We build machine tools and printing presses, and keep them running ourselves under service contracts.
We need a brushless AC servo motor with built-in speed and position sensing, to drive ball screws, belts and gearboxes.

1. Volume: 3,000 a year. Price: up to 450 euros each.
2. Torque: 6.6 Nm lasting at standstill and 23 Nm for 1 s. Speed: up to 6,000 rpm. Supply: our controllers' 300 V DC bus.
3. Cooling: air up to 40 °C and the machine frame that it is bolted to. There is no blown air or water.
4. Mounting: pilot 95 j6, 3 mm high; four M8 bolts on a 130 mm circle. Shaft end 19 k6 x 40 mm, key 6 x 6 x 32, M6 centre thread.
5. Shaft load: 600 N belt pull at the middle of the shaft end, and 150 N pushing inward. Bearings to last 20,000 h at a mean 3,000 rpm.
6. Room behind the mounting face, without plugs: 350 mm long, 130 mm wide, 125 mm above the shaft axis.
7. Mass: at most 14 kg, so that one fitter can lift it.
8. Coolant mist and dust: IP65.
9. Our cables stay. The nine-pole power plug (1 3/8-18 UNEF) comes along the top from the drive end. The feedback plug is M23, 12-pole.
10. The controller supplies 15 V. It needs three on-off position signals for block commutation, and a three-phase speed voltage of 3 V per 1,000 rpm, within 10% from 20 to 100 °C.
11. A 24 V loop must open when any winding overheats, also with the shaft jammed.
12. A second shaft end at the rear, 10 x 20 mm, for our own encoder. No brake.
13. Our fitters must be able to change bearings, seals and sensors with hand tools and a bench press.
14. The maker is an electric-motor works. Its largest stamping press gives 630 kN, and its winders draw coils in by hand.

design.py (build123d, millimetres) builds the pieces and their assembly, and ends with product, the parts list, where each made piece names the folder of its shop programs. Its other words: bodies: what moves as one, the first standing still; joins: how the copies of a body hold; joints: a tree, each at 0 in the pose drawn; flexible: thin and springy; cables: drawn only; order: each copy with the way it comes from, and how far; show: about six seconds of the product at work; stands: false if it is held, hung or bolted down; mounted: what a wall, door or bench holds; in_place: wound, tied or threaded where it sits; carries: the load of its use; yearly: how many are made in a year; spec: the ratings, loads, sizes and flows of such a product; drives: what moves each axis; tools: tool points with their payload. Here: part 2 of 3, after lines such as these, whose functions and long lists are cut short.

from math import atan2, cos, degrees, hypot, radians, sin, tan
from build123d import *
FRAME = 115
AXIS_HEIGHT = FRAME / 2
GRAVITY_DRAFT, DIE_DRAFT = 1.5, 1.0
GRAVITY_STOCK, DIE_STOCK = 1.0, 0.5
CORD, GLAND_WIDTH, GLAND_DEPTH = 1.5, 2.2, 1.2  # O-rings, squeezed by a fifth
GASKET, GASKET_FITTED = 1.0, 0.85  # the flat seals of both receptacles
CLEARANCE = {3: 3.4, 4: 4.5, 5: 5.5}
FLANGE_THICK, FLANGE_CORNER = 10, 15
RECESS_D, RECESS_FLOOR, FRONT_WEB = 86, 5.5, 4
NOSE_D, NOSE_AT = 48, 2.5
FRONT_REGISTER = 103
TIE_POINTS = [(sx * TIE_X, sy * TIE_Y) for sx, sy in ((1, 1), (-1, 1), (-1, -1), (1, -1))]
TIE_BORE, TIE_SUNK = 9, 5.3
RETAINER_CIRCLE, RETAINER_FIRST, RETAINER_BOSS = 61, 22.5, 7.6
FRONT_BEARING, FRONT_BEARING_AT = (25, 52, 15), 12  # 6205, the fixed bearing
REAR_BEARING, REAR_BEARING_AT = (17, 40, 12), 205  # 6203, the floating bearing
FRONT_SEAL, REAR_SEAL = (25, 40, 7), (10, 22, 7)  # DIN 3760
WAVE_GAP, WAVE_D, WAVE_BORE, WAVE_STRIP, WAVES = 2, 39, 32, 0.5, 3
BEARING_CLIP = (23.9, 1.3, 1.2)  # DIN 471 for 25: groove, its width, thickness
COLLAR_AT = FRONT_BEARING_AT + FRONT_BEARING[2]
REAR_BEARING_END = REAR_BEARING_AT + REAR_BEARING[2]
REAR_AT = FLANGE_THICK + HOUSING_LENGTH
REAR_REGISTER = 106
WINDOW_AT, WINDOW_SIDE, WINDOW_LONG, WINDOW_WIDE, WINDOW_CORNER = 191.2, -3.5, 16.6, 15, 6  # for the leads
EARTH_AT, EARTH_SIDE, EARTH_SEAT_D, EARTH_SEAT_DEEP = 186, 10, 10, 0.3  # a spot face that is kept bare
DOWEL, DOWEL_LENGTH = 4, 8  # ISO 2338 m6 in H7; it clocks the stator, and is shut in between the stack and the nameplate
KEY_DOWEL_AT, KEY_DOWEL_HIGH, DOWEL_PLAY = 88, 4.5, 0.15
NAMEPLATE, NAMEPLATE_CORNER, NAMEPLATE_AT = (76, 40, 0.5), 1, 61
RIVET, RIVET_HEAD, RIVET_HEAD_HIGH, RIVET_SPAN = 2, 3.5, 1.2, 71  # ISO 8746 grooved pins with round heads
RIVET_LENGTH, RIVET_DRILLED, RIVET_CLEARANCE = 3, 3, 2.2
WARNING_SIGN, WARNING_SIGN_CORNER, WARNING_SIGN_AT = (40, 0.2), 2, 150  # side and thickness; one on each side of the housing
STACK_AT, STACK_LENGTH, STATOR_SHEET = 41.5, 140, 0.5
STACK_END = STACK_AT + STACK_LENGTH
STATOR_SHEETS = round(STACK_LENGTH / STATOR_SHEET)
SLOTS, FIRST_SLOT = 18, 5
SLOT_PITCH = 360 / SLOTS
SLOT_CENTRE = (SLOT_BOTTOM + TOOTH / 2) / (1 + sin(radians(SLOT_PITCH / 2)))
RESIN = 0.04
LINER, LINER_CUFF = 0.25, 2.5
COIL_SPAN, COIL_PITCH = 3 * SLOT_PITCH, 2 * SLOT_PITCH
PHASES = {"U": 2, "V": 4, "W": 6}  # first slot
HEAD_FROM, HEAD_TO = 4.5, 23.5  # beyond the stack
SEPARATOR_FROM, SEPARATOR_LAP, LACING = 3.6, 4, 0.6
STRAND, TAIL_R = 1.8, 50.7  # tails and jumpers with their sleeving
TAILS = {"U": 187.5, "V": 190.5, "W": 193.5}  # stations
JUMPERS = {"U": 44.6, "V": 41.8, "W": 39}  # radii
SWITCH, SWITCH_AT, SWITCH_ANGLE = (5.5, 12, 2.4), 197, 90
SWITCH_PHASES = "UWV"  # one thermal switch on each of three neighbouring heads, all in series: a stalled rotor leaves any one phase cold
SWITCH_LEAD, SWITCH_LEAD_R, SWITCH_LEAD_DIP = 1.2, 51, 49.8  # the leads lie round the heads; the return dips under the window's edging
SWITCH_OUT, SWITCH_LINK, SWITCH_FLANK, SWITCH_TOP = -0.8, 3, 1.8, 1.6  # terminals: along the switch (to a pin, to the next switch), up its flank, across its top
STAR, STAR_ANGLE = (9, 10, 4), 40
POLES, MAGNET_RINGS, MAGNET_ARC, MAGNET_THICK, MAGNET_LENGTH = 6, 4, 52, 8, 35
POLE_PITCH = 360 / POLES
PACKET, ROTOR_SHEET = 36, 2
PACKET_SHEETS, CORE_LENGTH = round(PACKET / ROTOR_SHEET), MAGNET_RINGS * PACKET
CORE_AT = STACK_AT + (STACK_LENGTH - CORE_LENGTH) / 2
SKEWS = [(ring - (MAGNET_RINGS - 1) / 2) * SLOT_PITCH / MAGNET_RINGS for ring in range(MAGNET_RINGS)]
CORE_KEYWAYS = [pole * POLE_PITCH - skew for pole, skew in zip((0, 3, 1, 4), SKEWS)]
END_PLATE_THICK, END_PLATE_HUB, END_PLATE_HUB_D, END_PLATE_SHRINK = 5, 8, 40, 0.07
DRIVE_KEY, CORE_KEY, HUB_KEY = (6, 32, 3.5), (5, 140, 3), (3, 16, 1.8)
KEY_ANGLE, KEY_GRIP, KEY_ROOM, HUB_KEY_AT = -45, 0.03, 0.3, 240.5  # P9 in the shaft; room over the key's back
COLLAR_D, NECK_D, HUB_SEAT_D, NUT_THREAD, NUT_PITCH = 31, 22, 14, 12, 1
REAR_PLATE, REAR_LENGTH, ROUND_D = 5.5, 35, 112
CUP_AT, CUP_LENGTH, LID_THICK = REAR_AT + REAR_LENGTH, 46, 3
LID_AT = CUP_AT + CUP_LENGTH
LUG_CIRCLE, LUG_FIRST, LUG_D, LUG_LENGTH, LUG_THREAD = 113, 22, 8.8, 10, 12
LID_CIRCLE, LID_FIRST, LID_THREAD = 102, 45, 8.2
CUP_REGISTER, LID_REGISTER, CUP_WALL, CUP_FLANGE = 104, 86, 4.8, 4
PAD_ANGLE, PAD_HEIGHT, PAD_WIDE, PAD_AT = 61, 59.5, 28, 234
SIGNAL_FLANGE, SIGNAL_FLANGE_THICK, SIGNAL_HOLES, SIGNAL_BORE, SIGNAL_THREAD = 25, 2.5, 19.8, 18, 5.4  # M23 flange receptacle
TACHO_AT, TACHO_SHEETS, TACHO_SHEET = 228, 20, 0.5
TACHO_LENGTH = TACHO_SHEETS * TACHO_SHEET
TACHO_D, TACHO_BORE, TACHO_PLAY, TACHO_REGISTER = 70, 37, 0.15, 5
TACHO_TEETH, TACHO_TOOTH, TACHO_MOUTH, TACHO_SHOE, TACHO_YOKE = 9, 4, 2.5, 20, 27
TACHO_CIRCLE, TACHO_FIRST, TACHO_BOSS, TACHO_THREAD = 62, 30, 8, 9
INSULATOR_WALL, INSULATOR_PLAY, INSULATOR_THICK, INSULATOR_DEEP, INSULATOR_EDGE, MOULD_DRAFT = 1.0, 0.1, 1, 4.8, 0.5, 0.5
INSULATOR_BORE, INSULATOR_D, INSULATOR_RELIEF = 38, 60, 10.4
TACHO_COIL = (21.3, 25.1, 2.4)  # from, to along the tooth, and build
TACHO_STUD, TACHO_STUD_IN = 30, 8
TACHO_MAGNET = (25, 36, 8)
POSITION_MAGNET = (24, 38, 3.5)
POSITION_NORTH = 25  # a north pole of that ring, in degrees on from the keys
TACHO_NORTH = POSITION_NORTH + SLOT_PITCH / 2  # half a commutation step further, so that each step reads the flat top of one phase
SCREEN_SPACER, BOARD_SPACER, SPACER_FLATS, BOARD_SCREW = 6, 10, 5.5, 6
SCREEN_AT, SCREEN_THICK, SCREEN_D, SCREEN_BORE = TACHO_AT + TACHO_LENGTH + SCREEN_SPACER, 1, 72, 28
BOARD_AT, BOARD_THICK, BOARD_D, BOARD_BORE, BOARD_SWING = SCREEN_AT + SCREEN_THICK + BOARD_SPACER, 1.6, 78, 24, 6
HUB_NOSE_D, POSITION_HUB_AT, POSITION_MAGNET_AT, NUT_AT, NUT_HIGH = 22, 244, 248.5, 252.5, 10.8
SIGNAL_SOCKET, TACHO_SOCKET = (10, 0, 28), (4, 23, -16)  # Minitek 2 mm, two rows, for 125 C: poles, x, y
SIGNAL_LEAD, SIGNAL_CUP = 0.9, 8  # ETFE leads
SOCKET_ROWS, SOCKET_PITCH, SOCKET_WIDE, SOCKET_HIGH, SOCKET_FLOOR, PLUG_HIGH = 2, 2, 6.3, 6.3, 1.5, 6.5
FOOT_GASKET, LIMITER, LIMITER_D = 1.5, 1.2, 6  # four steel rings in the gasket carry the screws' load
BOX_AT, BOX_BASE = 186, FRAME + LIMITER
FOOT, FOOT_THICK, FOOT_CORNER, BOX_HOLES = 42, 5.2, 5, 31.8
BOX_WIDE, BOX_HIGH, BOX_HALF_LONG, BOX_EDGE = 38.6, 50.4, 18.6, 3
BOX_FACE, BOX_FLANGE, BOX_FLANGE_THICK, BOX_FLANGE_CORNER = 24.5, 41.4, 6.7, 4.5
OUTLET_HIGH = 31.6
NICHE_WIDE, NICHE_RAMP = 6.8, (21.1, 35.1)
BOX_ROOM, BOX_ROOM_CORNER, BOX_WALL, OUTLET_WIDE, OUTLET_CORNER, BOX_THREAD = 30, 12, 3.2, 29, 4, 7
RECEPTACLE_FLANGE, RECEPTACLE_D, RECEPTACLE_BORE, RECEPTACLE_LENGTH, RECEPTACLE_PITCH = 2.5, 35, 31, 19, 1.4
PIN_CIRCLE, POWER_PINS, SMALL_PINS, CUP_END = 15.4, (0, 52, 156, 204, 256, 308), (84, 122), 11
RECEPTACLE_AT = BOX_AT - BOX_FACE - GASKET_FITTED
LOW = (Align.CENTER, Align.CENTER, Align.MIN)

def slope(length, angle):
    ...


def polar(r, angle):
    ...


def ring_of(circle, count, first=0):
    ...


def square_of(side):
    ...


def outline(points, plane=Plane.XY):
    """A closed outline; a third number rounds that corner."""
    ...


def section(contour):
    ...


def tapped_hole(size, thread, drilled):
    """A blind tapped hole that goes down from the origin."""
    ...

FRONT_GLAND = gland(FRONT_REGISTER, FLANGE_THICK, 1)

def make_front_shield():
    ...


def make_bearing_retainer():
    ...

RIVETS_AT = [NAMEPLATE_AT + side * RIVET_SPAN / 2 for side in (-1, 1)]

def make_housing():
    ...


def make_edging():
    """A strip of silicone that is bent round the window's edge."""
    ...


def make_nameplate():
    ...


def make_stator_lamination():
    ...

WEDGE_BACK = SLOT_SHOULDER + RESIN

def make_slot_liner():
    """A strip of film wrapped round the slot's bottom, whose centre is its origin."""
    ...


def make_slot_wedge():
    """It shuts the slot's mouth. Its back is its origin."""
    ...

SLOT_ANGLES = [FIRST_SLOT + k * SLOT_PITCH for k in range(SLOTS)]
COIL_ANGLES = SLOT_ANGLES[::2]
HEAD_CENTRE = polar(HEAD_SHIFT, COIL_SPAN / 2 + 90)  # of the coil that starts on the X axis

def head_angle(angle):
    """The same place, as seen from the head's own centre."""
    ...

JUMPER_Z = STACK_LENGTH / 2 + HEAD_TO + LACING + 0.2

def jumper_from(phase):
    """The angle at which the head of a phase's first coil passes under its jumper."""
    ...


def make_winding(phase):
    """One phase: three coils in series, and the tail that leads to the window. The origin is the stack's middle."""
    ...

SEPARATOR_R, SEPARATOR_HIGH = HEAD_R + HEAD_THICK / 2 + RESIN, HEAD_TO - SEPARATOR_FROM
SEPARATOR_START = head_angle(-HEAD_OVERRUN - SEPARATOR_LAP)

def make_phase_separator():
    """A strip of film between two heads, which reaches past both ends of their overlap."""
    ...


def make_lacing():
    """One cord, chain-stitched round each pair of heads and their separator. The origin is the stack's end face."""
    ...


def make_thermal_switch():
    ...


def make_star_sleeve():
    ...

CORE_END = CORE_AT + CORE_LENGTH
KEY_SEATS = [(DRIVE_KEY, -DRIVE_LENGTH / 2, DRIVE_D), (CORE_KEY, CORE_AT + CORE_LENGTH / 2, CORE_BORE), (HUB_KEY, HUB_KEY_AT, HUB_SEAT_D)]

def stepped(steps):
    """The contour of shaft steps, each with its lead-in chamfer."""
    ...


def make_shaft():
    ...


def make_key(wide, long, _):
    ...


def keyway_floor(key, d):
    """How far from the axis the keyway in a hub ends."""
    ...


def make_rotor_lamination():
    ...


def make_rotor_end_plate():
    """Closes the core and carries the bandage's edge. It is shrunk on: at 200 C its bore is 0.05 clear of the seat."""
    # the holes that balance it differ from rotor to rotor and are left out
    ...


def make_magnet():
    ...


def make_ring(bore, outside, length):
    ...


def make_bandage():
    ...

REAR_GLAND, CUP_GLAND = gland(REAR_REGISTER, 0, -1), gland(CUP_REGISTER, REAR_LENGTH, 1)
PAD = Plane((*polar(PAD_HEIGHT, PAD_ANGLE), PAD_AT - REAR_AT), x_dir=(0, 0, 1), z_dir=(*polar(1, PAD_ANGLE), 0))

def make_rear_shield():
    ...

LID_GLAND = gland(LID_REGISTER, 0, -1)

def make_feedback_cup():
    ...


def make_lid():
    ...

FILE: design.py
# ---------------------------------------------------------------- tachometer and position sensors
def tacho_slot(inset=0.0, mouth=TACHO_MOUTH):
    """The slot between two teeth, on the X axis, with its mouth."""
    (c, s), side = polar(1, 180 / TACHO_TEETH), TACHO_TOOTH / 2 + inset
    shoe, root = [(u * c + side * s, u * s - side * c, 0.3) for u in (TACHO_SHOE + inset, TACHO_YOKE - 0.6 - inset)]
    half = [(TACHO_BORE / 2 - 1.5, mouth / 2), (TACHO_SHOE + 0.8 + inset / c, mouth / 2, 0.3), shoe, root]
    return [*half, (TACHO_YOKE + 1 - inset / c, 0, 4 - inset), *[(x, -y, *r) for x, y, *r in reversed(half)]]


def make_tacho_lamination():
    slot = outline(tacho_slot())
    with BuildPart() as lamination:
        with BuildSketch():
            Circle((TACHO_D - TACHO_PLAY) / 2)
            Circle(TACHO_BORE / 2, mode=Mode.SUBTRACT)
            with PolarLocations(0, TACHO_TEETH, 180 / TACHO_TEETH):
                add(slot, mode=Mode.SUBTRACT)
            with PolarLocations(TACHO_CIRCLE / 2, 3):
                Circle(CLEARANCE[3] / 2, mode=Mode.SUBTRACT)
        extrude(amount=TACHO_SHEET)
    return lamination.part


INSULATED = INSULATOR_PLAY + INSULATOR_WALL


def make_tacho_insulator():
    """An end cap that covers the teeth and lines the slots to the stack's middle. The origin is the stack's end face."""
    lean, opening = slope(INSULATOR_DEEP, MOULD_DRAFT), TACHO_MOUTH + 0.4
    with BuildPart() as lining:
        loft([outline(tacho_slot(INSULATOR_PLAY + more), Plane.XY.offset(z)) for z, more in ((-INSULATOR_DEEP, lean), (0, 0))], ruled=True)
        loft([outline(tacho_slot(INSULATED - more, opening + 2 * more), Plane.XY.offset(z)) for z, more in ((-INSULATOR_DEEP, lean), (0, 0))], ruled=True, mode=Mode.SUBTRACT)
    window = outline(tacho_slot(INSULATED, opening))
    with BuildPart() as insulator:
        with BuildSketch():
            Circle(INSULATOR_D / 2)
            Circle(INSULATOR_BORE / 2, mode=Mode.SUBTRACT)
            with PolarLocations(0, TACHO_TEETH, 180 / TACHO_TEETH):
                add(window, mode=Mode.SUBTRACT)
            # room for the bosses and the spacers
            with PolarLocations(TACHO_YOKE - 0.4, 3):
                RectangleRounded(TACHO_BOSS, INSULATOR_RELIEF, 2.5, align=(Align.MIN, Align.CENTER), mode=Mode.SUBTRACT)
        extrude(amount=INSULATOR_THICK)
        with PolarLocations(0, TACHO_TEETH, 180 / TACHO_TEETH):
            add(lining.part)
        # the wire bends over the edges along the teeth
        fillet([edge for edge in insulator.edges().group_by(Axis.Z)[-1].filter_by(GeomType.LINE) if abs(edge.tangent_at().dot(Vector(*tuple(edge.center())[:2]).normalized())) > 0.98
                and TACHO_COIL[0] < hypot(*tuple(edge.center())[:2]) < TACHO_COIL[1]], INSULATOR_EDGE)
    return insulator.part


TACHO_OVERHANG = INSULATOR_THICK + TACHO_COIL[2]


def make_tacho_winding():
    """Nine tooth coils of 130 turns, joined in star by a ring of jumpers. The origin is the stack's middle."""
    start, end, build = TACHO_COIL
    with BuildPart() as coil:
        with BuildSketch(Plane.YZ.offset(start)):
            RectangleRounded(TACHO_TOOTH + 2 * (INSULATED + build), TACHO_LENGTH + 2 * TACHO_OVERHANG, build + INSULATOR_EDGE)
            RectangleRounded(TACHO_TOOTH + 2 * (INSULATED + RESIN), TACHO_LENGTH + 2 * (INSULATOR_THICK + RESIN), INSULATOR_EDGE, mode=Mode.SUBTRACT)
        extrude(amount=end - start)
    with BuildPart() as winding:
        with PolarLocations(0, TACHO_TEETH):
            add(coil.part)
        with Locations((0, 0, TACHO_LENGTH / 2 + TACHO_OVERHANG)):
            Torus((start + end) / 2, 1)
    return winding.part


TACHO_MAGNET_AT = TACHO_AT + (TACHO_LENGTH - TACHO_MAGNET[2]) / 2
TACHO_HUB_LENGTH, TACHO_SHOULDER = POSITION_HUB_AT - REAR_BEARING_END, TACHO_MAGNET_AT - REAR_BEARING_END
TACHO_HUB_REAR = stepped([(TACHO_MAGNET[0] - 2 * RESIN, TACHO_HUB_LENGTH, TACHO_SHOULDER, 0.6), (TACHO_MAGNET[0] + 3, TACHO_SHOULDER, TACHO_SHOULDER - 3, 0.3)])
TACHO_HUB_FRONT = stepped([(HUB_NOSE_D, 0, TACHO_SHOULDER - 3, 0.4)])
POSITION_HUB_LENGTH, POSITION_SHOULDER = NUT_AT - POSITION_HUB_AT, POSITION_MAGNET_AT - POSITION_HUB_AT
POSITION_HUB_REAR = stepped([(POSITION_MAGNET[0] - 2 * RESIN, POSITION_HUB_LENGTH, POSITION_SHOULDER, 0.5), (POSITION_MAGNET[1], POSITION_SHOULDER, POSITION_SHOULDER - 1.4, 0.3)])
POSITION_HUB_FRONT = stepped([(HUB_NOSE_D, 0, POSITION_SHOULDER - 1.4, 0.4)])


def make_hub(front, rear):
    """Its ring is glued on blank, and then magnetised in a fixture that locates on the keyway, with a north pole at TACHO_NORTH or POSITION_NORTH."""
    r, length = HUB_SEAT_D / 2, rear[0][1]
    with BuildPart() as hub:
        revolve(section([*front, *rear[::-1], (r + 0.6, length), (r, length - 0.6), (r, 0.6), (r + 0.6, 0)]), Axis.Z)
        with BuildSketch():
            Rectangle(keyway_floor(HUB_KEY, HUB_SEAT_D), HUB_KEY[0], align=(Align.MIN, Align.CENTER))  # JS9
        extrude(amount=length, mode=Mode.SUBTRACT)
    return hub.part


def make_tacho_hub():
    return make_hub(TACHO_HUB_FRONT, TACHO_HUB_REAR)


def make_position_hub():
    """Its flange is the back iron of the position magnet."""
    return make_hub(POSITION_HUB_FRONT, POSITION_HUB_REAR)


def make_screen_plate():
    with BuildPart() as screen:
        with BuildSketch():
            Circle(SCREEN_D / 2)
            Circle(SCREEN_BORE / 2, mode=Mode.SUBTRACT)
            with PolarLocations(TACHO_CIRCLE / 2, 3, TACHO_FIRST):
                Circle(CLEARANCE[3] / 2, mode=Mode.SUBTRACT)
        extrude(amount=SCREEN_THICK)
    return screen.part


def make_sensor_board():
    """Keys and dowel bring the commutation within 2 degrees; its three slots let it be trimmed by 5.5 each way."""
    with BuildPart() as board:
        with BuildSketch():
            Circle(BOARD_D / 2)
            Circle(BOARD_BORE / 2, mode=Mode.SUBTRACT)
            with PolarLocations(TACHO_CIRCLE / 2, 3, TACHO_FIRST):
                SlotCenterToCenter(BOARD_SWING, CLEARANCE[3], rotation=90, mode=Mode.SUBTRACT)
        extrude(amount=BOARD_THICK)
    return board.part


def row_length(poles):
    return poles / SOCKET_ROWS * SOCKET_PITCH


def pole_place(socket, pole):
    """Where a pole, counted from 0, lies on the board: odd pin numbers in one row, even ones in the other."""
    (poles, x, y), (column, row) = socket, divmod(pole, SOCKET_ROWS)
    return x + (column + 0.5) * SOCKET_PITCH - row_length(poles) / 2, y + (row + 0.5 - SOCKET_ROWS / 2) * SOCKET_PITCH


def plug_sketch(poles, grip=0.0):
    with BuildSketch() as plug:
        Rectangle(row_length(poles) + 0.7 + grip, SOCKET_WIDE - 1.4 + grip)
        with Locations((0, SOCKET_WIDE / 4)):
            Rectangle(SOCKET_PITCH, SOCKET_WIDE / 2 - 0.6)  # the key
    return plug.sketch


def make_socket(poles):
    with BuildPart() as socket:
        Box(row_length(poles) + 2.7, SOCKET_WIDE, SOCKET_HIGH, align=LOW)
        extrude(Plane.XY.offset(SOCKET_FLOOR) * plug_sketch(poles), SOCKET_HIGH, mode=Mode.SUBTRACT)
    return socket.part


def make_plug(poles):
    with BuildPart() as plug:
        extrude(plug_sketch(poles, 0.06), PLUG_HIGH)
        with Locations((0, 0, PLUG_HIGH - 1.5)):
            Box(row_length(poles) + 1.8, SOCKET_WIDE, 1.5, align=LOW)
    return plug.part


# ---------------------------------------------------------------- power box; its axes are the motor's, its origin the middle of its sole
NICHE_FLOOR = BOX_HOLES / 2 - NICHE_WIDE / 2


def box_room():
    """The core that is drawn out through the foot."""
    with BuildPart() as room:
        for z in (-2, BOX_HIGH - BOX_WALL):
            with BuildSketch(Plane.XY.offset(z)):
                less = slope(z, GRAVITY_DRAFT)
                RectangleRounded(BOX_ROOM - 2 * less, BOX_ROOM - 2 * less, BOX_ROOM_CORNER - less)
        loft(ruled=True)
        fillet(room.faces().sort_by(Axis.Z)[-1].edges(), 2)
    return room.part


def box_outlet():
    """The core that is drawn out through the receptacle's seat."""
    with BuildPart() as outlet:
        for depth in (0, BOX_FACE):
            less = slope(depth, 2)
            half, below, above = OUTLET_WIDE / 2 - less, OUTLET_WIDE / 2 - 0.5 - less, OUTLET_CORNER - less
            add(outline([(half, half, above), (-half, half, above), (-half, -half, below), (half, -half, below)], Plane((depth - BOX_FACE - 2, 0, OUTLET_HIGH), (0, 1, 0), (1, 0, 0))))
        loft(ruled=True)
    return outlet.part


def power_box_casting():
    """Parted in its middle plane, so sole, roof, face and back lean a degree to each side."""
    s, screw = DIE_STOCK, BOX_HOLES / 2
    lean = slope(FOOT / 2, DIE_DRAFT)

    def barrel(half_long, half_wide, *corner):
        """A rounded rectangle whose ends lean away from the parting."""
        end = half_long - slope(half_wide, DIE_DRAFT)
        return [(half_long, 0), (end, half_wide, *corner), (-end, half_wide, *corner), (-half_long, 0), (-end, -half_wide, *corner), (end, -half_wide, *corner)]

    def front_view(points):
        return outline([(y, z, *r) for z, y, *r in points], Plane.YZ)

    with BuildPart() as niche:
        for side in (1, -1):
            extrude(outline([(-screw + dx, side * y, *r) for dx, y, *r in ((-NICHE_WIDE / 2, NICHE_FLOOR, 2), (NICHE_WIDE / 2, NICHE_FLOOR, 2), (NICHE_WIDE / 2 + 0.8, FOOT / 2 + 1), (-NICHE_WIDE / 2 - 0.3, FOOT / 2 + 1))],
                            Plane.XY.offset(FOOT_THICK - 1)), BOX_HIGH, dir=(0, 0, 1))
        knee, top = NICHE_RAMP
        over = top + (top - knee) * (FOOT / 2 + 1 - BOX_WIDE / 2) / (BOX_WIDE / 2 - NICHE_FLOOR)
        extrude(front_view([(0, -FOOT / 2 - 1), (over, -FOOT / 2 - 1), (knee, -NICHE_FLOOR), (knee, NICHE_FLOOR), (over, FOOT / 2 + 1), (0, FOOT / 2 + 1)]), FOOT, both=True, mode=Mode.INTERSECT)
    with BuildPart() as flange:
        extrude(front_view([(OUTLET_HIGH + z, *rest) for z, *rest in barrel(BOX_FLANGE / 2 + lean / 2, BOX_FLANGE / 2, BOX_FLANGE_CORNER)]), FOOT, both=True)
        half = (BOX_FLANGE_THICK + s + lean) / 2
        extrude(outline([(x - BOX_FACE + BOX_FLANGE_THICK - half, y) for x, y in barrel(half, FOOT / 2)]), 2 * BOX_HIGH, dir=(0, 0, 1), mode=Mode.INTERSECT)
    with BuildPart() as foot:
        extrude(outline(barrel(FOOT / 2 + lean / 2, FOOT / 2, FOOT_CORNER)), FOOT, both=True)
        sole, ridge = -s - lean, FOOT_THICK + slope(NICHE_FLOOR + 1, DIE_DRAFT)
        extrude(front_view([(z + (ridge + sole) / 2, y) for z, y in barrel((ridge - sole) / 2, FOOT)]), FOOT, both=True, mode=Mode.INTERSECT)
    # the rear corners are scalloped for the screws
    scallop = NICHE_FLOOR - 0.5
    flank = [(BOX_HALF_LONG - slope(scallop, DIE_DRAFT), scallop, 1.8), (scallop + 0.3, scallop, 3.5), (scallop, BOX_WIDE / 2, 1.5), (slope(BOX_WIDE / 2, DIE_DRAFT) - BOX_HALF_LONG, BOX_WIDE / 2)]
    with BuildPart() as casting:
        extrude(outline([(BOX_HALF_LONG, 0), *flank, (-BOX_HALF_LONG, 0), *[(x, -y, *r) for x, y, *r in reversed(flank)]], Plane.XY.offset(1)), BOX_HIGH, dir=(0, 0, 1))
        extrude(front_view([(z + BOX_HIGH / 2 - 3, *rest) for z, *rest in barrel(BOX_HIGH / 2 + 3, BOX_WIDE / 2, BOX_EDGE)]), FOOT, both=True, mode=Mode.INTERSECT)
        add(flange.part)
        add(niche.part, mode=Mode.SUBTRACT)
        add(foot.part)
        add(box_room(), mode=Mode.SUBTRACT)
        add(box_outlet(), mode=Mode.SUBTRACT)
    return casting.part


def make_power_box():
    face = Plane((-BOX_FACE, 0, OUTLET_HIGH), x_dir=(0, 1, 0), z_dir=(-1, 0, 0))
    with BuildPart() as box:
        add(power_box_casting())
        split(bisect_by=Plane.XY, keep=Keep.TOP)
        split(bisect_by=face, keep=Keep.BOTTOM)
        with Locations(*[(x, y, FOOT_THICK / 2) for x, y in square_of(BOX_HOLES)]):
            Cylinder(CLEARANCE[3] / 2, FOOT_THICK + 1, mode=Mode.SUBTRACT)
        with Locations(face):
            with Locations(*square_of(BOX_HOLES)):
                add(tapped_hole(3, BOX_THREAD, BOX_THREAD + 1), mode=Mode.SUBTRACT)
    return box.part


def make_gasket(side, corner, holes, hole_d, opening, opening_corner, thick=GASKET):
    with BuildPart() as gasket:
        with BuildSketch():
            RectangleRounded(side, side, corner)
            RectangleRounded(opening, opening, opening_corner, mode=Mode.SUBTRACT)
            with Locations(*square_of(holes)):
                Circle(hole_d / 2, mode=Mode.SUBTRACT)
        extrude(amount=thick)
    return gasket.part


BOX_GASKET = (BOX_FLANGE, BOX_FLANGE_CORNER, BOX_HOLES, LIMITER_D + 0.2, BOX_ROOM, BOX_ROOM_CORNER, FOOT_GASKET)


def make_box_gasket():
    return make_gasket(*BOX_GASKET)


def make_power_gasket():
    return make_gasket(BOX_FLANGE, BOX_FLANGE_CORNER, BOX_HOLES, CLEARANCE[3], BOX_ROOM, BOX_ROOM_CORNER)


def make_signal_gasket():
    return make_gasket(SIGNAL_FLANGE, 2.6, SIGNAL_HOLES, 2.7, SIGNAL_BORE, SIGNAL_BORE / 2 - 1)


# ---------------------------------------------------------------- bought parts
def make_power_shell():
    """The origin is the flange's back; the barrel points along +Z."""
    r, bore, root, tip = RECEPTACLE_D / 2, RECEPTACLE_BORE / 2, RECEPTACLE_FLANGE, RECEPTACLE_FLANGE + RECEPTACLE_LENGTH
    # the thread's crests are drawn as rings
    thread = [p for k in range(11) for p in ((r - 0.25, root + 2.2 + k * RECEPTACLE_PITCH), (r, root + 2.2 + (k + 0.5) * RECEPTACLE_PITCH))]
    with BuildPart() as shell:
        with BuildSketch():
            RectangleRounded(BOX_FLANGE - 0.4, BOX_FLANGE - 0.4, BOX_FLANGE_CORNER)
            Circle(bore + 0.5, mode=Mode.SUBTRACT)
            with Locations(*square_of(BOX_HOLES)):
                Circle(3.2 / 2, mode=Mode.SUBTRACT)
        extrude(amount=root)
        revolve(section([(11, -6), (12.5, -6), (12.5, 0), (r, 0), (r, root + 1), *thread, (r - 0.8, tip - 1.3), (r - 0.8, tip - 0.4), (r - 1.2, tip), (bore, tip), (bore, 2), (11, 2), (11, -2), (10.2, -2), (10.2, -4), (11, -4)]), Axis.Z)
        with Locations((0, -bore, 2)):
            Box(1.6, 3, tip - 2.5, align=LOW)  # the key
    return shell.part


PIN_PLACES = [(0, 0)] + [polar(PIN_CIRCLE / 2, 180 - a) for a in POWER_PINS]
SMALL_PIN_PLACES = [polar(PIN_CIRCLE / 2, 180 - a) for a in SMALL_PINS]
POWER_PIN, SMALL_PIN = (2.4, 16, CUP_END), (1.6, 12.5, CUP_END)  # diameter, tip, end of the solder cup


def make_power_insert():
    with BuildPart() as insert:
        revolve(section([(0, -6), (11, -6), (11, -4), (10.2, -4), (10.2, -2), (11, -2), (11, 2), (13.8, 2), (13.8, 4), (0, 4)]), Axis.Z)
        for places, pin in ((PIN_PLACES, POWER_PIN), (SMALL_PIN_PLACES, SMALL_PIN)):
            with Locations(*places):
                add(make_pin(*pin), mode=Mode.SUBTRACT)
    return insert.part


def make_pin(d, tip, cup):
    with BuildPart() as pin:
        revolve(section([(0, -cup), (d * 0.75, -cup), (d * 0.75, -cup + 5), (d / 2, -cup + 5), (d / 2, 0), (d * 0.7, 0), (d * 0.7, 2), (d / 2, 2), (d / 2, tip, d * 0.45), (0, tip)]), Axis.Z)
    return pin.part


def make_signal_shell():
    with BuildPart() as shell:
        with BuildSketch():
            RectangleRounded(SIGNAL_FLANGE, SIGNAL_FLANGE, 2.6)
            Circle(9, mode=Mode.SUBTRACT)
            with Locations(*square_of(SIGNAL_HOLES)):
                Circle(2.7 / 2, mode=Mode.SUBTRACT)
        extrude(amount=SIGNAL_FLANGE_THICK)
        revolve(section([(7.8, -5), (8.8, -5), (8.8, 0), (10.5, 0), (10.5, 6), (11.5, 7), (11.5, 14), (10.8, 14.7), (10.8, 17), (9.5, 17), (9.5, 5), (7.8, 5),
                         (7.8, 3), (8.6, 3), (8.6, 1), (7.8, 1)]), Axis.Z)
        with Locations((9.5, 0, 5)):
            Box(2, 1.6, 11, align=LOW)  # the key
    return shell.part


SIGNAL_PINS = ring_of(11.5, 9) + ring_of(4, 3)


def make_signal_insert():
    with BuildPart() as insert:
        revolve(section([(0, -5), (7.8, -5), (7.8, 1), (8.6, 1), (8.6, 3), (7.8, 3), (7.8, 5), (0, 5)]), Axis.Z)
        with Locations(*[(x, y, -SIGNAL_CUP) for x, y in SIGNAL_PINS]):
            Cylinder(0.5, 20, align=LOW)
    return insert.part


def ball_track(bore, outside, width, play=0.0):
    """The ring that the balls sweep."""
    with BuildPart() as track:
        with Locations((0, 0, width / 2)):
            Torus((bore + outside) / 4, 0.145 * (outside - bore) + play)
    return track.part


def make_inner_ring(bore, outside, width):
    land = bore / 2 + 0.16 * (outside - bore)
    with BuildPart() as ring:
        revolve(section([(bore / 2, 0, 0.6), (land, 0), (land, width), (bore / 2, width, 0.6)]), Axis.Z)
        add(ball_track(bore, outside, width, 0.04), mode=Mode.SUBTRACT)
    return ring.part


def make_outer_ring(bore, outside, width):
    """With its balls and both shields."""
    land, rim = bore / 2 + 0.16 * (outside - bore) + 0.2, outside / 2 - 0.16 * (outside - bore)
    with BuildPart() as ring:
        revolve(section([(land, 0.4), (rim, 0.4), (rim, 0), (outside / 2, 0, 0.6), (outside / 2, width, 0.6), (rim, width), (rim, width - 0.4), (land, width - 0.4)]), Axis.Z)
        add(ball_track(bore, outside, width))
    return ring.part


def make_seal_lip(bore, outside, width):
    """The rubber body of a shaft seal, open toward -Z."""
    r, rim = bore / 2, outside / 2
    with BuildPart() as seal:
        revolve(section([(rim - 0.7, 0), (rim, 0), (rim, width - 0.5), (rim - 0.5, width), (r + 1, width), (r + 0.6, 3), (r - 0.15, 2), (r + 0.8, 0.6), (r + 2.4, 0.6), (r + 2.4, width - 1.6),
                         (rim - 0.7, width - 1.6)]), Axis.Z)
    return seal.part


def make_seal_case(bore, outside, width):
    return make_ring(outside - 3.2, outside - 1.4, width - 1.6)


def make_seal_spring(bore):
    with BuildPart() as spring:
        with Locations((0, 0, 1.6)):
            Torus(bore / 2 + 3.09, 0.7)
    return spring.part


def make_o_ring(register):
    with BuildPart() as ring:
        Torus((register - GLAND_DEPTH) / 2, CORD / 2)
    return ring.part


def make_circlip(groove, _, thick):
    with BuildPart() as clip:
        with BuildSketch():
            with Locations((0, -0.6)):
                Circle(groove / 2 + 2.4)
            with Locations((0, groove / 2 + 1.8)):
                RectangleRounded(9.5, 4.6, 2)
                Rectangle(1.6, 8, mode=Mode.SUBTRACT)
                with GridLocations(5.4, 1, 2, 1):
                    Circle(0.9, mode=Mode.SUBTRACT)
            Circle(groove / 2, mode=Mode.SUBTRACT)
        extrude(amount=thick)
    return clip.part


def make_wave_spring():
    """Drawn a tenth into each face that it presses on; free, it stands 3.7 high."""
    swing, steps = (WAVE_GAP + 0.2 - WAVE_STRIP) / 2, 16 * WAVES

    def crest(d):
        return Edge.make_spline([Vector(*polar(d / 2, 360 * k / steps), swing * (1 + cos(radians(360 * k * WAVES / steps))) - 0.1) for k in range(steps)], periodic=True, parameters=list(range(steps + 1)))

    with BuildPart() as spring:
        add(Solid.extrude(Face.make_surface_from_curves(crest(WAVE_BORE), crest(WAVE_D)), (0, 0, WAVE_STRIP)))
    return spring.part


def make_cap_screw(size, length):
    head, key = {2.5: (4.5, 2), 3: (5.5, 2.5), 4: (7, 3), 5: (8.5, 4)}[size]
    r, c = size / 2, size / 10
    with BuildPart() as screw:
        revolve(section([(0, -length), (r - c, -length), (r, c - length), (r, 0), (head / 2, 0), (head / 2, size - c), (head / 2 - c, size), (0, size)]), Axis.Z)
        with BuildSketch(Plane.XY.offset(size)):
            RegularPolygon(key / 2, 6, major_radius=False)
        extrude(amount=-0.55 * size, mode=Mode.SUBTRACT)
    return screw.part


def make_retainer_screw():
    with BuildPart() as screw:
        revolve(section([(0, -25), (1.2, -25), (1.5, -24.7), (1.5, -1.86), (3.36, 0), (0, 0)]), Axis.Z)
        with BuildSketch():
            RegularPolygon(1, 6, major_radius=False)
        extrude(amount=-1.3, mode=Mode.SUBTRACT)
    return screw.part


def make_stud():
    with BuildPart() as stud:
        Cylinder(3 / 2, TACHO_STUD, align=(Align.CENTER, Align.CENTER, Align.MAX))
        chamfer(stud.edges().filter_by(GeomType.CIRCLE), 0.3)
    return stud.part


def make_spacer(length):
    with BuildPart() as spacer:
        with BuildSketch():
            RegularPolygon(SPACER_FLATS / 2, 6, major_radius=False)
            Circle(3 / 2, mode=Mode.SUBTRACT)
        extrude(amount=length)
    return spacer.part


def make_rivet():
    """Without its three grooves"""
    r, head = RIVET / 2, RIVET_HEAD / 2
    with BuildPart() as rivet:
        with BuildSketch(Plane.XZ):
            with BuildLine():
                Polyline((0, RIVET_HEAD_HIGH), (0, -RIVET_LENGTH), (r - 0.2, -RIVET_LENGTH), (r, 0.6 - RIVET_LENGTH), (r, 0), (head, 0))
                TangentArc((0, RIVET_HEAD_HIGH), (head, 0), tangent=(1, 0))
            make_face()
        revolve(axis=Axis.Z)
    return rivet.part


def make_warning_sign():
    """A triangle that points up along Y, without its print"""
    side, thick = WARNING_SIGN
    with BuildPart() as sign:
        extrude(outline([(*polar(side / 3 ** 0.5, angle), WARNING_SIGN_CORNER) for angle in (90, 210, 330)]), thick, dir=(0, 0, 1))
    return sign.part


def make_dowel():
    with BuildPart() as dowel:
        Cylinder(DOWEL / 2, DOWEL_LENGTH, align=LOW)
        chamfer(dowel.edges().filter_by(GeomType.CIRCLE), 0.3)
    return dowel.part


def make_clamp_nut():
    with BuildPart() as nut:
        with BuildSketch():
            RegularPolygon(9, 6, major_radius=False)
        extrude(amount=NUT_HIGH)
        revolve(section([(NUT_THREAD / 2, 0), (9, 0), (11, 1.1), (11, NUT_HIGH - 1.1), (9, NUT_HIGH), (NUT_THREAD / 2, NUT_HIGH)]), Axis.Z, mode=Mode.INTERSECT)
    return nut.part


LUG_THICK, LUG_REACH, LUG_TURN, LOCK_WASHER, SPRING_WASHER = 0.8, 8, -15, 0.5, 0.9
LUG_HIGH = FRAME - EARTH_SEAT_DEEP + LOCK_WASHER  # the toothed washer lies under the lug, and bites the bare seat


def make_earth_lug():
    """A ring lug whose barrel is bent up."""
    with BuildPart() as lug:
        with BuildSketch():
            Circle(3.9)
            Rectangle(LUG_REACH - 2, 4, align=(Align.MIN, Align.CENTER))
            Circle(4.3 / 2, mode=Mode.SUBTRACT)
        extrude(amount=LUG_THICK)
        with Locations((LUG_REACH - 2, 0)):
            Cylinder(2.1, LUG_REACH, align=LOW)
    return lug.part


# ---------------------------------------------------------------- places
AXIS = Plane((0, 0, AXIS_HEIGHT), x_dir=(0, 1, 0), z_dir=(1, 0, 0)).location
FLIP = Location((0, 0, 0), (180, 0, 0))


def on_axis(station, angle=0.0, x=0.0, y=0.0):
    return AXIS * Location((0, 0, station), (0, 0, angle)) * Location((x, y, 0))


def point(r, angle, station):
    """A place in the motor, by radius, angle and station."""
    y, z = polar(r, angle)
    return [station, y, AXIS_HEIGHT + z]


BOARD_TOP = BOARD_AT + BOARD_THICK
OUTLET = Plane((RECEPTACLE_AT, 0, BOX_BASE + OUTLET_HIGH), x_dir=(0, -1, 0), z_dir=(-1, 0, 0)).location
SIGNAL_OUTLET = on_axis(REAR_AT) * PAD.location * Location((0, 0, GASKET_FITTED))
SQUEEZE, FOOT_SQUEEZE = (GASKET - GASKET_FITTED) / 2, (FOOT_GASKET - LIMITER) / 2
STACK_MIDDLE, HEAD_END = STACK_AT + STACK_LENGTH / 2, STACK_END + HEAD_TO
U_ANGLE = SLOT_ANGLES[PHASES["U"]]
SWITCH_SEAT = Location((0, 0, 0), head_angle(SWITCH_ANGLE - U_ANGLE)) * Location((SEPARATOR_R, 0, 0)) * Plane.YZ.location

SWITCH_PLACES = [on_axis(SWITCH_AT, U_ANGLE - k * COIL_PITCH, *HEAD_CENTRE) * SWITCH_SEAT for k in range(len(SWITCH_PHASES))]

if __name__ == "__main__":
    stator_lamination, rotor_lamination, tacho_lamination = make_stator_lamination(), make_rotor_lamination(), make_tacho_lamination()
    liner, wedge, separator, lacing, insulator = make_slot_liner(), make_slot_wedge(), make_phase_separator(), make_lacing(), make_tacho_insulator()
    magnet, end_plate, stud, rivet, switch = make_magnet(), make_rotor_end_plate(), make_stud(), make_rivet(), make_thermal_switch()
    drive_key, core_key, hub_key = [on_axis(station, KEY_ANGLE, d / 2 - key[2]) for key, station, d in KEY_SEATS]
    shield_screw, cup_screw, lid_screw, box_screw = make_cap_screw(5, 20), make_cap_screw(4, 20), make_cap_screw(4, 10), make_cap_screw(3, 10)
    outlet_screw, signal_screw, board_screw, retainer_screw = make_cap_screw(3, 8), make_cap_screw(2.5, 8), make_cap_screw(3, BOARD_SCREW), make_retainer_screw()
    screen_spacer, board_spacer = make_spacer(SCREEN_SPACER), make_spacer(BOARD_SPACER)
    limiter, washer, warning_sign = make_ring(3.05, LIMITER_D, LIMITER), make_ring(3.2, 7, 0.5), make_warning_sign()
    power_pin, small_pin = make_pin(*POWER_PIN), make_pin(*SMALL_PIN)
    tacho_screws = ring_of(TACHO_CIRCLE, 3, TACHO_FIRST)
    rear_seal_place = on_axis(LID_AT + LID_THICK) * FLIP
    assembly = Compound(children=[
        on_axis(FLANGE_THICK) * make_housing(),  # Housing-1
        on_axis(0) * make_front_shield(),  # Front shield-1
        on_axis(REAR_AT) * make_rear_shield(),  # Rear shield-1
        on_axis(CUP_AT) * make_feedback_cup(),  # Feedback cup-1
        on_axis(LID_AT) * make_lid(),  # Lid-1
        Location((BOX_AT, 0, BOX_BASE)) * make_power_box(),  # Power box-1
        Location((NAMEPLATE_AT, -FRAME / 2, AXIS_HEIGHT), (90, 0, 0)) * make_nameplate(),  # Nameplate-1
        *[Location((station, -FRAME / 2 - NAMEPLATE[2], AXIS_HEIGHT), (90, 0, 0)) * rivet for station in RIVETS_AT],  # Nameplate rivet
        *[Location((WARNING_SIGN_AT, 0, AXIS_HEIGHT), (0, 0, turn)) * Location((0, -FRAME / 2, 0), (90, 0, 0)) * warning_sign for turn in (0, 180)],  # Warning sign
        *[on_axis(STACK_AT + k * STATOR_SHEET, FIRST_SLOT) * stator_lamination for k in range(STATOR_SHEETS)],  # Stator lamination
        Location((KEY_DOWEL_AT, -FRAME / 2, AXIS_HEIGHT + KEY_DOWEL_HIGH), (-90, 0, 0)) * make_dowel(),  # Stator dowel-1
        Location((WINDOW_AT, WINDOW_SIDE, FRAME)) * make_edging(),  # Window edging-1
        *[on_axis(STACK_AT - LINER_CUFF, a, SLOT_CENTRE) * liner for a in SLOT_ANGLES],  # Slot liner
        *[on_axis(STACK_AT - LINER_CUFF, a, WEDGE_BACK) * wedge for a in SLOT_ANGLES],  # Slot wedge
        on_axis(STACK_MIDDLE) * make_winding("U"),  # Winding U-1
        on_axis(STACK_MIDDLE) * make_winding("V"),  # Winding V-1
        on_axis(STACK_MIDDLE) * make_winding("W"),  # Winding W-1
        *[on_axis(station, a, *HEAD_CENTRE) * Location((0, 0, 0), SEPARATOR_START) * separator for station in (STACK_AT - HEAD_TO, STACK_END + SEPARATOR_FROM) for a in COIL_ANGLES],  # Phase separator
        on_axis(STACK_AT, FIRST_SLOT + SLOT_PITCH) * FLIP * lacing,  # Lacing-1
        on_axis(STACK_END, FIRST_SLOT) * lacing,  # Lacing-2
        *[place * switch for place in SWITCH_PLACES],  # Thermal switch
        on_axis(HEAD_END + RESIN, STAR_ANGLE, JUMPERS["V"] - 0.4) * make_star_sleeve(),  # Star sleeve-1
        on_axis(0, KEY_ANGLE) * make_shaft(),  # Shaft-1
        drive_key * make_key(*DRIVE_KEY),  # Key-1
        core_key * make_key(*CORE_KEY),  # Core key-1
        hub_key * make_key(*HUB_KEY),  # Hub key-1
        *[on_axis(CORE_AT + ring * PACKET + k * ROTOR_SHEET, KEY_ANGLE - keyway) * rotor_lamination for ring, keyway in enumerate(CORE_KEYWAYS) for k in range(PACKET_SHEETS)],  # Rotor lamination
        on_axis(CORE_AT) * FLIP * end_plate,  # Rotor end plate-1
        on_axis(CORE_END) * end_plate,  # Rotor end plate-2
        *[on_axis(CORE_AT + (ring + 0.5) * PACKET - MAGNET_LENGTH / 2, KEY_ANGLE + skew + (pole + 0.5) * POLE_PITCH - MAGNET_ARC / 2) * magnet for ring, skew in enumerate(SKEWS) for pole in range(POLES)],  # Rotor magnet
        on_axis(CORE_AT - END_PLATE_THICK + 1) * make_bandage(),  # Bandage-1
        on_axis(FRONT_BEARING_AT) * make_inner_ring(*FRONT_BEARING),  # Front bearing inner-1
        on_axis(FRONT_BEARING_AT) * make_outer_ring(*FRONT_BEARING),  # Front bearing outer-1
        on_axis(REAR_BEARING_AT) * make_inner_ring(*REAR_BEARING),  # Rear bearing inner-1
        on_axis(REAR_BEARING_AT) * make_outer_ring(*REAR_BEARING),  # Rear bearing outer-1
        on_axis(COLLAR_AT) * make_bearing_retainer(),  # Bearing retainer-1
        *[on_axis(RECESS_FLOOR + 0.04, 0, x, y) * FLIP * retainer_screw for x, y in ring_of(RETAINER_CIRCLE, 4, RETAINER_FIRST)],  # Retainer screw
        on_axis(FRONT_BEARING_AT - BEARING_CLIP[2]) * make_circlip(*BEARING_CLIP),  # Bearing circlip-1
        on_axis(REAR_BEARING_END) * make_wave_spring(),  # Wave spring-1
        on_axis(NOSE_AT) * make_seal_lip(*FRONT_SEAL),  # Front seal-1
        on_axis(NOSE_AT) * make_seal_case(*FRONT_SEAL),  # Front seal case-1
        on_axis(NOSE_AT) * make_seal_spring(FRONT_SEAL[0]),  # Front seal spring-1
        rear_seal_place * make_seal_lip(*REAR_SEAL),  # Rear seal-1
        rear_seal_place * make_seal_case(*REAR_SEAL),  # Rear seal case-1
        rear_seal_place * make_seal_spring(REAR_SEAL[0]),  # Rear seal spring-1
        on_axis(sum(FRONT_GLAND[1:]) / 2) * make_o_ring(FRONT_REGISTER),  # Front O-ring-1
        on_axis(REAR_AT + sum(REAR_GLAND[1:]) / 2) * make_o_ring(REAR_REGISTER),  # Rear O-ring-1
        on_axis(REAR_AT + sum(CUP_GLAND[1:]) / 2) * make_o_ring(CUP_REGISTER),  # Cup O-ring-1
        on_axis(LID_AT + sum(LID_GLAND[1:]) / 2) * make_o_ring(LID_REGISTER),  # Lid O-ring-1
        *[on_axis(TIE_SUNK, 0, x, y) * FLIP * shield_screw for x, y in TIE_POINTS],  # Shield screw
        *[on_axis(REAR_AT + REAR_PLATE, 0, x, y) * shield_screw for x, y in TIE_POINTS],  # Shield screw
        *[on_axis(CUP_AT + LUG_LENGTH, 0, x, y) * cup_screw for x, y in ring_of(LUG_CIRCLE, 4, LUG_FIRST)],  # Cup screw
        *[on_axis(LID_AT + LID_THICK, 0, x, y) * lid_screw for x, y in ring_of(LID_CIRCLE, 4, LID_FIRST)],  # Lid screw
        *[on_axis(TACHO_AT + k * TACHO_SHEET, TACHO_FIRST) * tacho_lamination for k in range(TACHO_SHEETS)],  # Tacho lamination
        on_axis(TACHO_AT, TACHO_FIRST) * FLIP * insulator,  # Tacho insulator-1
        on_axis(TACHO_AT + TACHO_LENGTH, TACHO_FIRST) * insulator,  # Tacho insulator-2
        on_axis(TACHO_AT + TACHO_LENGTH / 2, TACHO_FIRST) * make_tacho_winding(),  # Tacho winding-1
        on_axis(REAR_BEARING_END, KEY_ANGLE) * make_tacho_hub(),  # Tacho hub-1
        on_axis(TACHO_MAGNET_AT, KEY_ANGLE + TACHO_NORTH) * make_ring(*TACHO_MAGNET),  # Tacho magnet-1
        on_axis(POSITION_HUB_AT, KEY_ANGLE) * make_position_hub(),  # Position hub-1
        on_axis(POSITION_MAGNET_AT, KEY_ANGLE + POSITION_NORTH) * make_ring(*POSITION_MAGNET),  # Position magnet-1
        on_axis(NUT_AT) * make_clamp_nut(),  # Clamp nut-1
        *[on_axis(TACHO_AT - TACHO_STUD_IN + TACHO_STUD, 0, x, y) * stud for x, y in tacho_screws],  # Tacho stud
        *[on_axis(SCREEN_AT - SCREEN_SPACER, 0, x, y) * screen_spacer for x, y in tacho_screws],  # Screen spacer
        *[on_axis(BOARD_AT - BOARD_SPACER, 0, x, y) * board_spacer for x, y in tacho_screws],  # Board spacer
        on_axis(SCREEN_AT) * make_screen_plate(),  # Screen plate-1
        on_axis(BOARD_AT) * make_sensor_board(),  # Sensor board-1
        *[on_axis(BOARD_TOP, 0, x, y) * washer for x, y in tacho_screws],  # Board washer
        *[on_axis(BOARD_TOP + 0.5, 0, x, y) * board_screw for x, y in tacho_screws],  # Board screw
        on_axis(BOARD_TOP, 0, *SIGNAL_SOCKET[1:]) * make_socket(SIGNAL_SOCKET[0]),  # Signal socket-1
        on_axis(BOARD_TOP + SOCKET_FLOOR, 0, *SIGNAL_SOCKET[1:]) * make_plug(SIGNAL_SOCKET[0]),  # Signal plug-1
        on_axis(BOARD_TOP, 0, *TACHO_SOCKET[1:]) * make_socket(TACHO_SOCKET[0]),  # Tacho socket-1
        on_axis(BOARD_TOP + SOCKET_FLOOR, 0, *TACHO_SOCKET[1:]) * make_plug(TACHO_SOCKET[0]),  # Tacho plug-1
        SIGNAL_OUTLET * Location((0, 0, SQUEEZE - GASKET)) * make_signal_gasket(),  # Feedback gasket-1
        SIGNAL_OUTLET * make_signal_shell(),  # Feedback receptacle-1
        SIGNAL_OUTLET * make_signal_insert(),  # Feedback insert-1
        *[SIGNAL_OUTLET * Location((x, y, SIGNAL_FLANGE_THICK)) * signal_screw for x, y in square_of(SIGNAL_HOLES)],  # Feedback screw
        Location((BOX_AT, 0, FRAME - FOOT_SQUEEZE)) * make_box_gasket(),  # Box gasket-1
        *[Location((BOX_AT + x, y, FRAME)) * limiter for x, y in square_of(BOX_HOLES)],  # Limiter
        OUTLET * Location((0, 0, SQUEEZE - GASKET)) * make_power_gasket(),  # Power gasket-1
        *[Location((BOX_AT + x, y, BOX_BASE + FOOT_THICK)) * box_screw for x, y in square_of(BOX_HOLES)],  # Box screw
        OUTLET * make_power_shell(),  # Power receptacle-1
        OUTLET * make_power_insert(),  # Power insert-1
        *[OUTLET * Location(place) * power_pin for place in PIN_PLACES],  # Power pin
        *[OUTLET * Location(place) * small_pin for place in SMALL_PIN_PLACES],  # Small pin
        *[OUTLET * Location((x, y, RECEPTACLE_FLANGE)) * outlet_screw for x, y in square_of(BOX_HOLES)],  # Receptacle screw
        Location((EARTH_AT, EARTH_SIDE, LUG_HIGH - LOCK_WASHER)) * make_ring(4.3, 8, LOCK_WASHER),  # Earth washer-1
        Location((EARTH_AT, EARTH_SIDE, LUG_HIGH), (0, 0, LUG_TURN)) * make_earth_lug(),  # Earth lug-1
        Location((EARTH_AT, EARTH_SIDE, LUG_HIGH + LUG_THICK)) * make_ring(4.1, 7.6, SPRING_WASHER),  # Earth spring washer-1
        Location((EARTH_AT, EARTH_SIDE, LUG_HIGH + LUG_THICK + SPRING_WASHER)) * make_cap_screw(4, 8),  # Earth screw-1
    ])


def copies(name, count, first=1):
    return [f"{name}-{k}" for k in range(first, first + count)]


def in_turn(names, way, travel):
    return [{"put": [name], "from": way, "travel": travel} for name in names]


def lead(d, finish, *stations):
    """A lead inside the frame, through (place, direction) pairs."""
    return {"d": d, "finish": finish, "through": [["frame", list(place), list(way)] for place, way in stations]}


def outward(angle, sign=1):
    return [0, *polar(sign, angle)]


def around(angle):
    """The way along the end winding, toward larger angles."""
    return outward(angle + 90)


def power_lead(d, finish, start, pin, *before):
    """Up through the window in the housing, and forward to a solder cup of the power receptacle."""
    x, y, z, bend = RECEPTACLE_AT + CUP_END, -pin[0], BOX_BASE + OUTLET_HIGH + pin[1], 3.2 * d
    return lead(d, finish, *before, (start, UP), ([*start[:2], max(start[2], FRAME) + 2], UP), ([start[0], y, z - bend], UP), ([start[0] - bend, y, z], FRONT), ([x, y, z], FRONT))


def phase_lead(phase, colour, y, pin):
    """From the top of a phase's tail."""
    return power_lead(2.7, f"{colour} rubber", [TAILS[phase], y, AXIS_HEIGHT + ((TAIL_R + STRAND / 2) ** 2 - y ** 2) ** 0.5], PIN_PLACES[pin])


def switch_flank(k, side, along):
    """A terminal on a thermal switch's flank, and the way there toward larger angles."""
    terminal = SWITCH_PLACES[k] * Location((side * SWITCH[0] / 2, along, SWITCH_FLANK))
    return terminal.position, terminal.x_axis.direction


def over_heads(k, along):
    """A place above the heads, so many coils from the first thermal switch."""
    angle = SWITCH_ANGLE - k * COIL_PITCH
    return point(SWITCH_LEAD_R, angle, SWITCH_AT + along), around(angle)


def switch_leads():
    """From one small pin to the first thermal switch, from switch to switch, and back from the last one to the other pin."""
    last, bend, x, y = len(SWITCH_PLACES) - 1, 3.2 * SWITCH_LEAD, SWITCH_AT + SWITCH_OUT, -SMALL_PIN_PLACES[0][0]
    top, dip = SWITCH_PLACES[0] * Location((SWITCH_TOP, SWITCH_OUT, SWITCH[2])), AXIS_HEIGHT + SWITCH_LEAD_DIP
    back = [switch_flank(last, 1, SWITCH_OUT), *[over_heads(k / 2, SWITCH_OUT) for k in range(2 * last - 1, 0, -1)], ([x, y + bend, dip], LEFT)]
    return [power_lead(SWITCH_LEAD, "white rubber", list(top.position), SMALL_PIN_PLACES[1]),
            *[lead(SWITCH_LEAD, "white rubber", switch_flank(k + 1, 1, SWITCH_LINK), over_heads(k + 0.5, SWITCH_LINK), switch_flank(k, -1, SWITCH_LINK)) for k in range(last)],
            power_lead(SWITCH_LEAD, "white rubber", [x, y, dip + bend], SMALL_PIN_PLACES[0], *back)]


def star_lead(phase):
    """From the end of a phase's jumper, on round the end winding, into the star sleeve."""
    start, end = jumper_from(phase) + 242, 360 + STAR_ANGLE - degrees(STAR[1] / 2 / JUMPERS[phase])
    return lead(STRAND, "white rubber", *[(point(JUMPERS[phase], angle, STACK_MIDDLE + JUMPER_Z + STRAND / 2), around(angle)) for angle in (start, (start + end) / 2, end)])


def board_lead(colour, start, way, straight, socket, pole):
    """Radially to the room beside the board, back past it, and round into its pole of a plug."""
    y, z = pole_place(socket, pole)
    bend, top, way, rear = 3.2 * SIGNAL_LEAD, BOARD_TOP + SOCKET_FLOOR + PLUG_HIGH, Vector(way), Vector(REAR)
    turn = Vector(start) + way * straight
    run = turn + (way + rear) * bend
    beside, plug = Vector(top, run.Y, run.Z), Vector(top, y, AXIS_HEIGHT + z)
    crest = (beside + plug + rear * (plug - beside).length) / 2
    return lead(SIGNAL_LEAD, f"{colour} rubber", (start, way), (turn, way), (run, rear), (beside, rear), (crest, (plug - beside).normalized()), (plug, FRONT))


def tacho_lead(pole, colour):
    angle = TACHO_FIRST - 60 + 3 * (pole - 1.5)
    return board_lead(colour, point(sum(TACHO_COIL[:2]) / 2 + 1, angle, TACHO_AT + TACHO_LENGTH + TACHO_OVERHANG), outward(angle), 16, TACHO_SOCKET, pole)


def signal_lead(pole, colour):
    """The leads of the pins in front pass under those of the pins behind."""
    x, y = sorted(SIGNAL_PINS[:SIGNAL_SOCKET[0]], key=lambda pin: pin[1])[pole]
    return board_lead(colour, (SIGNAL_OUTLET * Location((x, y, -SIGNAL_CUP))).position, outward(PAD_ANGLE, -1), 4.5 - x / 4, SIGNAL_SOCKET, pole)


FRONT, REAR, LEFT, UP = [-1, 0, 0], [1, 0, 0], [0, -1, 0], [0, 0, 1]
STATOR_STACK, ROTOR_STACK, TACHO_STACK = copies("Stator lamination", STATOR_SHEETS), copies("Rotor lamination", MAGNET_RINGS * PACKET_SHEETS), copies("Tacho lamination", TACHO_SHEETS)
LINERS, WEDGES, MAGNETS = copies("Slot liner", SLOTS), copies("Slot wedge", SLOTS), copies("Rotor magnet", POLES * MAGNET_RINGS)
SEPARATORS, SWITCHES, KEYS = copies("Phase separator", 2 * len(COIL_ANGLES)), copies("Thermal switch", len(SWITCH_PLACES)), ["Key-1", "Core key-1", "Hub key-1"]
FRONT_SEAL_UNIT, REAR_SEAL_UNIT = (["Front seal-1", "Front seal case-1", "Front seal spring-1"], ["Rear seal-1", "Rear seal case-1", "Rear seal spring-1"])
POWER_UNIT = ["Power receptacle-1", "Power insert-1", *copies("Power pin", len(PIN_PLACES)), *copies("Small pin", len(SMALL_PIN_PLACES))]
BLACK, BLACK_STEEL = "#232025 paint", "blackened steel"
POWER_RECEPTACLE = "circular flange receptacle 1 3/8-18 UNEF, 400 V, IP65, 7 solder pins 2.4 mm of 35 A each and 2 of 1.6 mm, earth pin bonded to the shell"
FEEDBACK_RECEPTACLE = "circular flange receptacle M23, 12 pins, 50 V 7 A, IP65"
FRONT_SEAL_NAME, REAR_SEAL_NAME = "radial shaft seal DIN 3760 A 25x40x7 FKM", "radial shaft seal DIN 3760 A 10x22x7 FKM"
BOARD_SCREW_NAME = f"socket screw M3x{BOARD_SCREW} with captive washer, ISO 10644"
TACHO_COLOURS = ("white", "grey", "brown", "black")
LUG_BARREL = [c + v for c, v in zip((EARTH_AT, EARTH_SIDE, LUG_HIGH), (*polar(LUG_REACH - 2, LUG_TURN), LUG_REACH))]

product = {
    "name": "AC servo motor",
    "yearly": 3000,
    "pieces": {
        "Housing": {"folder": "housing", "material": "aluminium 6063-T6", "finish": BLACK},
        "Front shield": {"folder": "front_shield", "material": "aluminium A356", "finish": "aluminium"},
        "Rear shield": {"folder": "rear_shield", "material": "aluminium A356", "finish": BLACK},
        "Feedback cup": {"folder": "feedback_cup", "material": "aluminium A380", "finish": BLACK},
        "Lid": {"folder": "lid", "material": "aluminium A380", "finish": BLACK},
        "Power box": {"folder": "power_box", "material": "aluminium A380", "finish": BLACK},
        "Nameplate": {"folder": "nameplate", "material": "aluminium 5052-H32", "finish": "#38333a paint"},
        "Stator lamination": {"folder": "stator_lamination", "material": "electrical steel M400-50A", "finish": "steel"},
        "Slot liner": {"folder": "slot_liner", "material": "PET", "finish": "#e8e0c8 plastic", "flexible": True},
        "Slot wedge": {"folder": "slot_wedge", "material": "PET", "finish": "#e8e0c8 plastic", "flexible": True},
        "Phase separator": {"folder": "phase_separator", "material": "PET", "finish": "#e8e0c8 plastic", "flexible": True},
        "Shaft": {"folder": "shaft", "material": "steel C45", "finish": "bright steel"},
        "Rotor lamination": {"folder": "rotor_lamination", "material": "steel DC01", "finish": "steel"},
        "Rotor end plate": {"folder": "rotor_end_plate", "material": "aluminium 6061-T6", "finish": "aluminium"},
        "Bearing retainer": {"folder": "bearing_retainer", "material": "mild steel S235", "finish": "zinc steel"},
        "Tacho lamination": {"folder": "tacho_lamination", "material": "electrical steel M400-50A", "finish": "steel"},
        "Tacho insulator": {"folder": "tacho_insulator", "material": "PA6-GF30", "finish": "white plastic"},
        "Tacho hub": {"folder": "tacho_hub", "material": "free-cutting steel 11SMnPb30", "finish": BLACK_STEEL},
        "Position hub": {"folder": "position_hub", "material": "free-cutting steel 11SMnPb30", "finish": BLACK_STEEL},
        "Screen plate": {"folder": "screen_plate", "material": "steel DC01", "finish": "zinc steel"},
        "Sensor board": {"folder": "sensor_board", "material": "FR4", "finish": "green plastic"},
        "Box gasket": {"folder": "box_gasket", "material": "rubber FKM", "finish": "black rubber"},
        **{f"Winding {phase}": {"bought": f"enamelled copper wire 3 x 1.0 mm, grade 2, class F, 27.5 m for phase {phase}, with glass sleeving on tail and jumpers", "material": "copper", "finish": "copper", "grams": 585}
           for phase in PHASES},
        "Lacing": {"bought": "polyester lacing cord 0.6 mm, class F, 0.9 m", "material": "polyester cord", "finish": "white plastic", "grams": 0.4},
        "Tacho winding": {"bought": "enamelled copper wire 0.2 mm, class F, 51 m", "material": "copper", "finish": "copper", "grams": 14},
        "Thermal switch": {"bought": "bimetal thermal switch 135 C, normally closed, 250 V 2.5 A", "finish": "white plastic", "grams": 0.7},
        "Star sleeve": {"bought": "insulated parallel crimp splice 10 mm2", "finish": "yellow plastic", "grams": 2},
        "Rotor magnet": {"bought": "ferrite arc magnet Y40 (Br 0.45 T, HcJ 350 kA/m), R34.2 x R26.2 x 35, 52 degrees", "material": "ferrite", "finish": "dark grey paint", "grams": 38},
        "Bandage": {"bought": "glass banding tape with epoxy resin, class F", "material": "glass fibre", "finish": "#c9b37a plastic", "grams": 18},
        "Tacho magnet": {"bought": "ferrite ring magnet Y30, radially oriented, 36 x 25 x 8, for six poles on the rim", "material": "ferrite", "finish": "dark grey paint", "grams": 21},
        "Position magnet": {"bought": "ferrite ring magnet Y30, axially oriented, 38 x 24 x 3.5, for six poles on the face", "material": "ferrite", "finish": "dark grey paint", "grams": 12},
        # both bearings have shields that don't rub (2Z), and grease for 150 C; the lip seals keep the dirt out
        **{f"Front bearing {ring}": {"bought": "BEARING 6205"} for ring in ("inner", "outer")},
        **{f"Rear bearing {ring}": {"bought": "BEARING 6203"} for ring in ("inner", "outer")},
        "Key": {"bought": "parallel key DIN 6885 A 6x6x32", "material": "steel C45", "finish": "bright steel", "grams": 9},
        "Core key": {"bought": "parallel key 5x5x140, form A, of key steel DIN 6880", "material": "steel C45", "finish": "bright steel", "grams": 27},
        "Hub key": {"bought": "parallel key DIN 6885 A 3x3x16", "material": "steel C45", "finish": "bright steel", "grams": 1},
        "Bearing circlip": {"bought": "circlip DIN 471 25x1.2", "material": "spring steel", "finish": BLACK_STEEL, "grams": 2, "flexible": True},
        "Nameplate rivet": {"bought": "grooved pin with round head ISO 8746 2x3", "material": "steel", "finish": "nickel", "grams": 0.1},
        "Warning sign": {"bought": "adhesive warning sign ISO 7010-W017, hot surface, 40 mm sides, polyester foil, for 150 C", "material": "PET", "finish": "yellow plastic", "grams": 0.2},
        "Stator dowel": {"bought": "ISO2338 4x8"},
        "Window edging": {"bought": "silicone edge strip, L-section 6.5 x 1.8 x 0.8, 53 long", "material": "silicone", "finish": "white rubber", "grams": 0.6},
        "Wave spring": {"bought": "wave spring washer 39 x 32 x 0.5 for bearing 6203, free height 3.7, 100 N", "material": "spring steel", "finish": "steel", "grams": 1.5, "flexible": True},
        **{f"{end} seal": {"bought": name, "material": "rubber FKM", "finish": "black rubber", "grams": grams} for end, name, grams in (("Front", FRONT_SEAL_NAME, 5), ("Rear", REAR_SEAL_NAME, 2))},
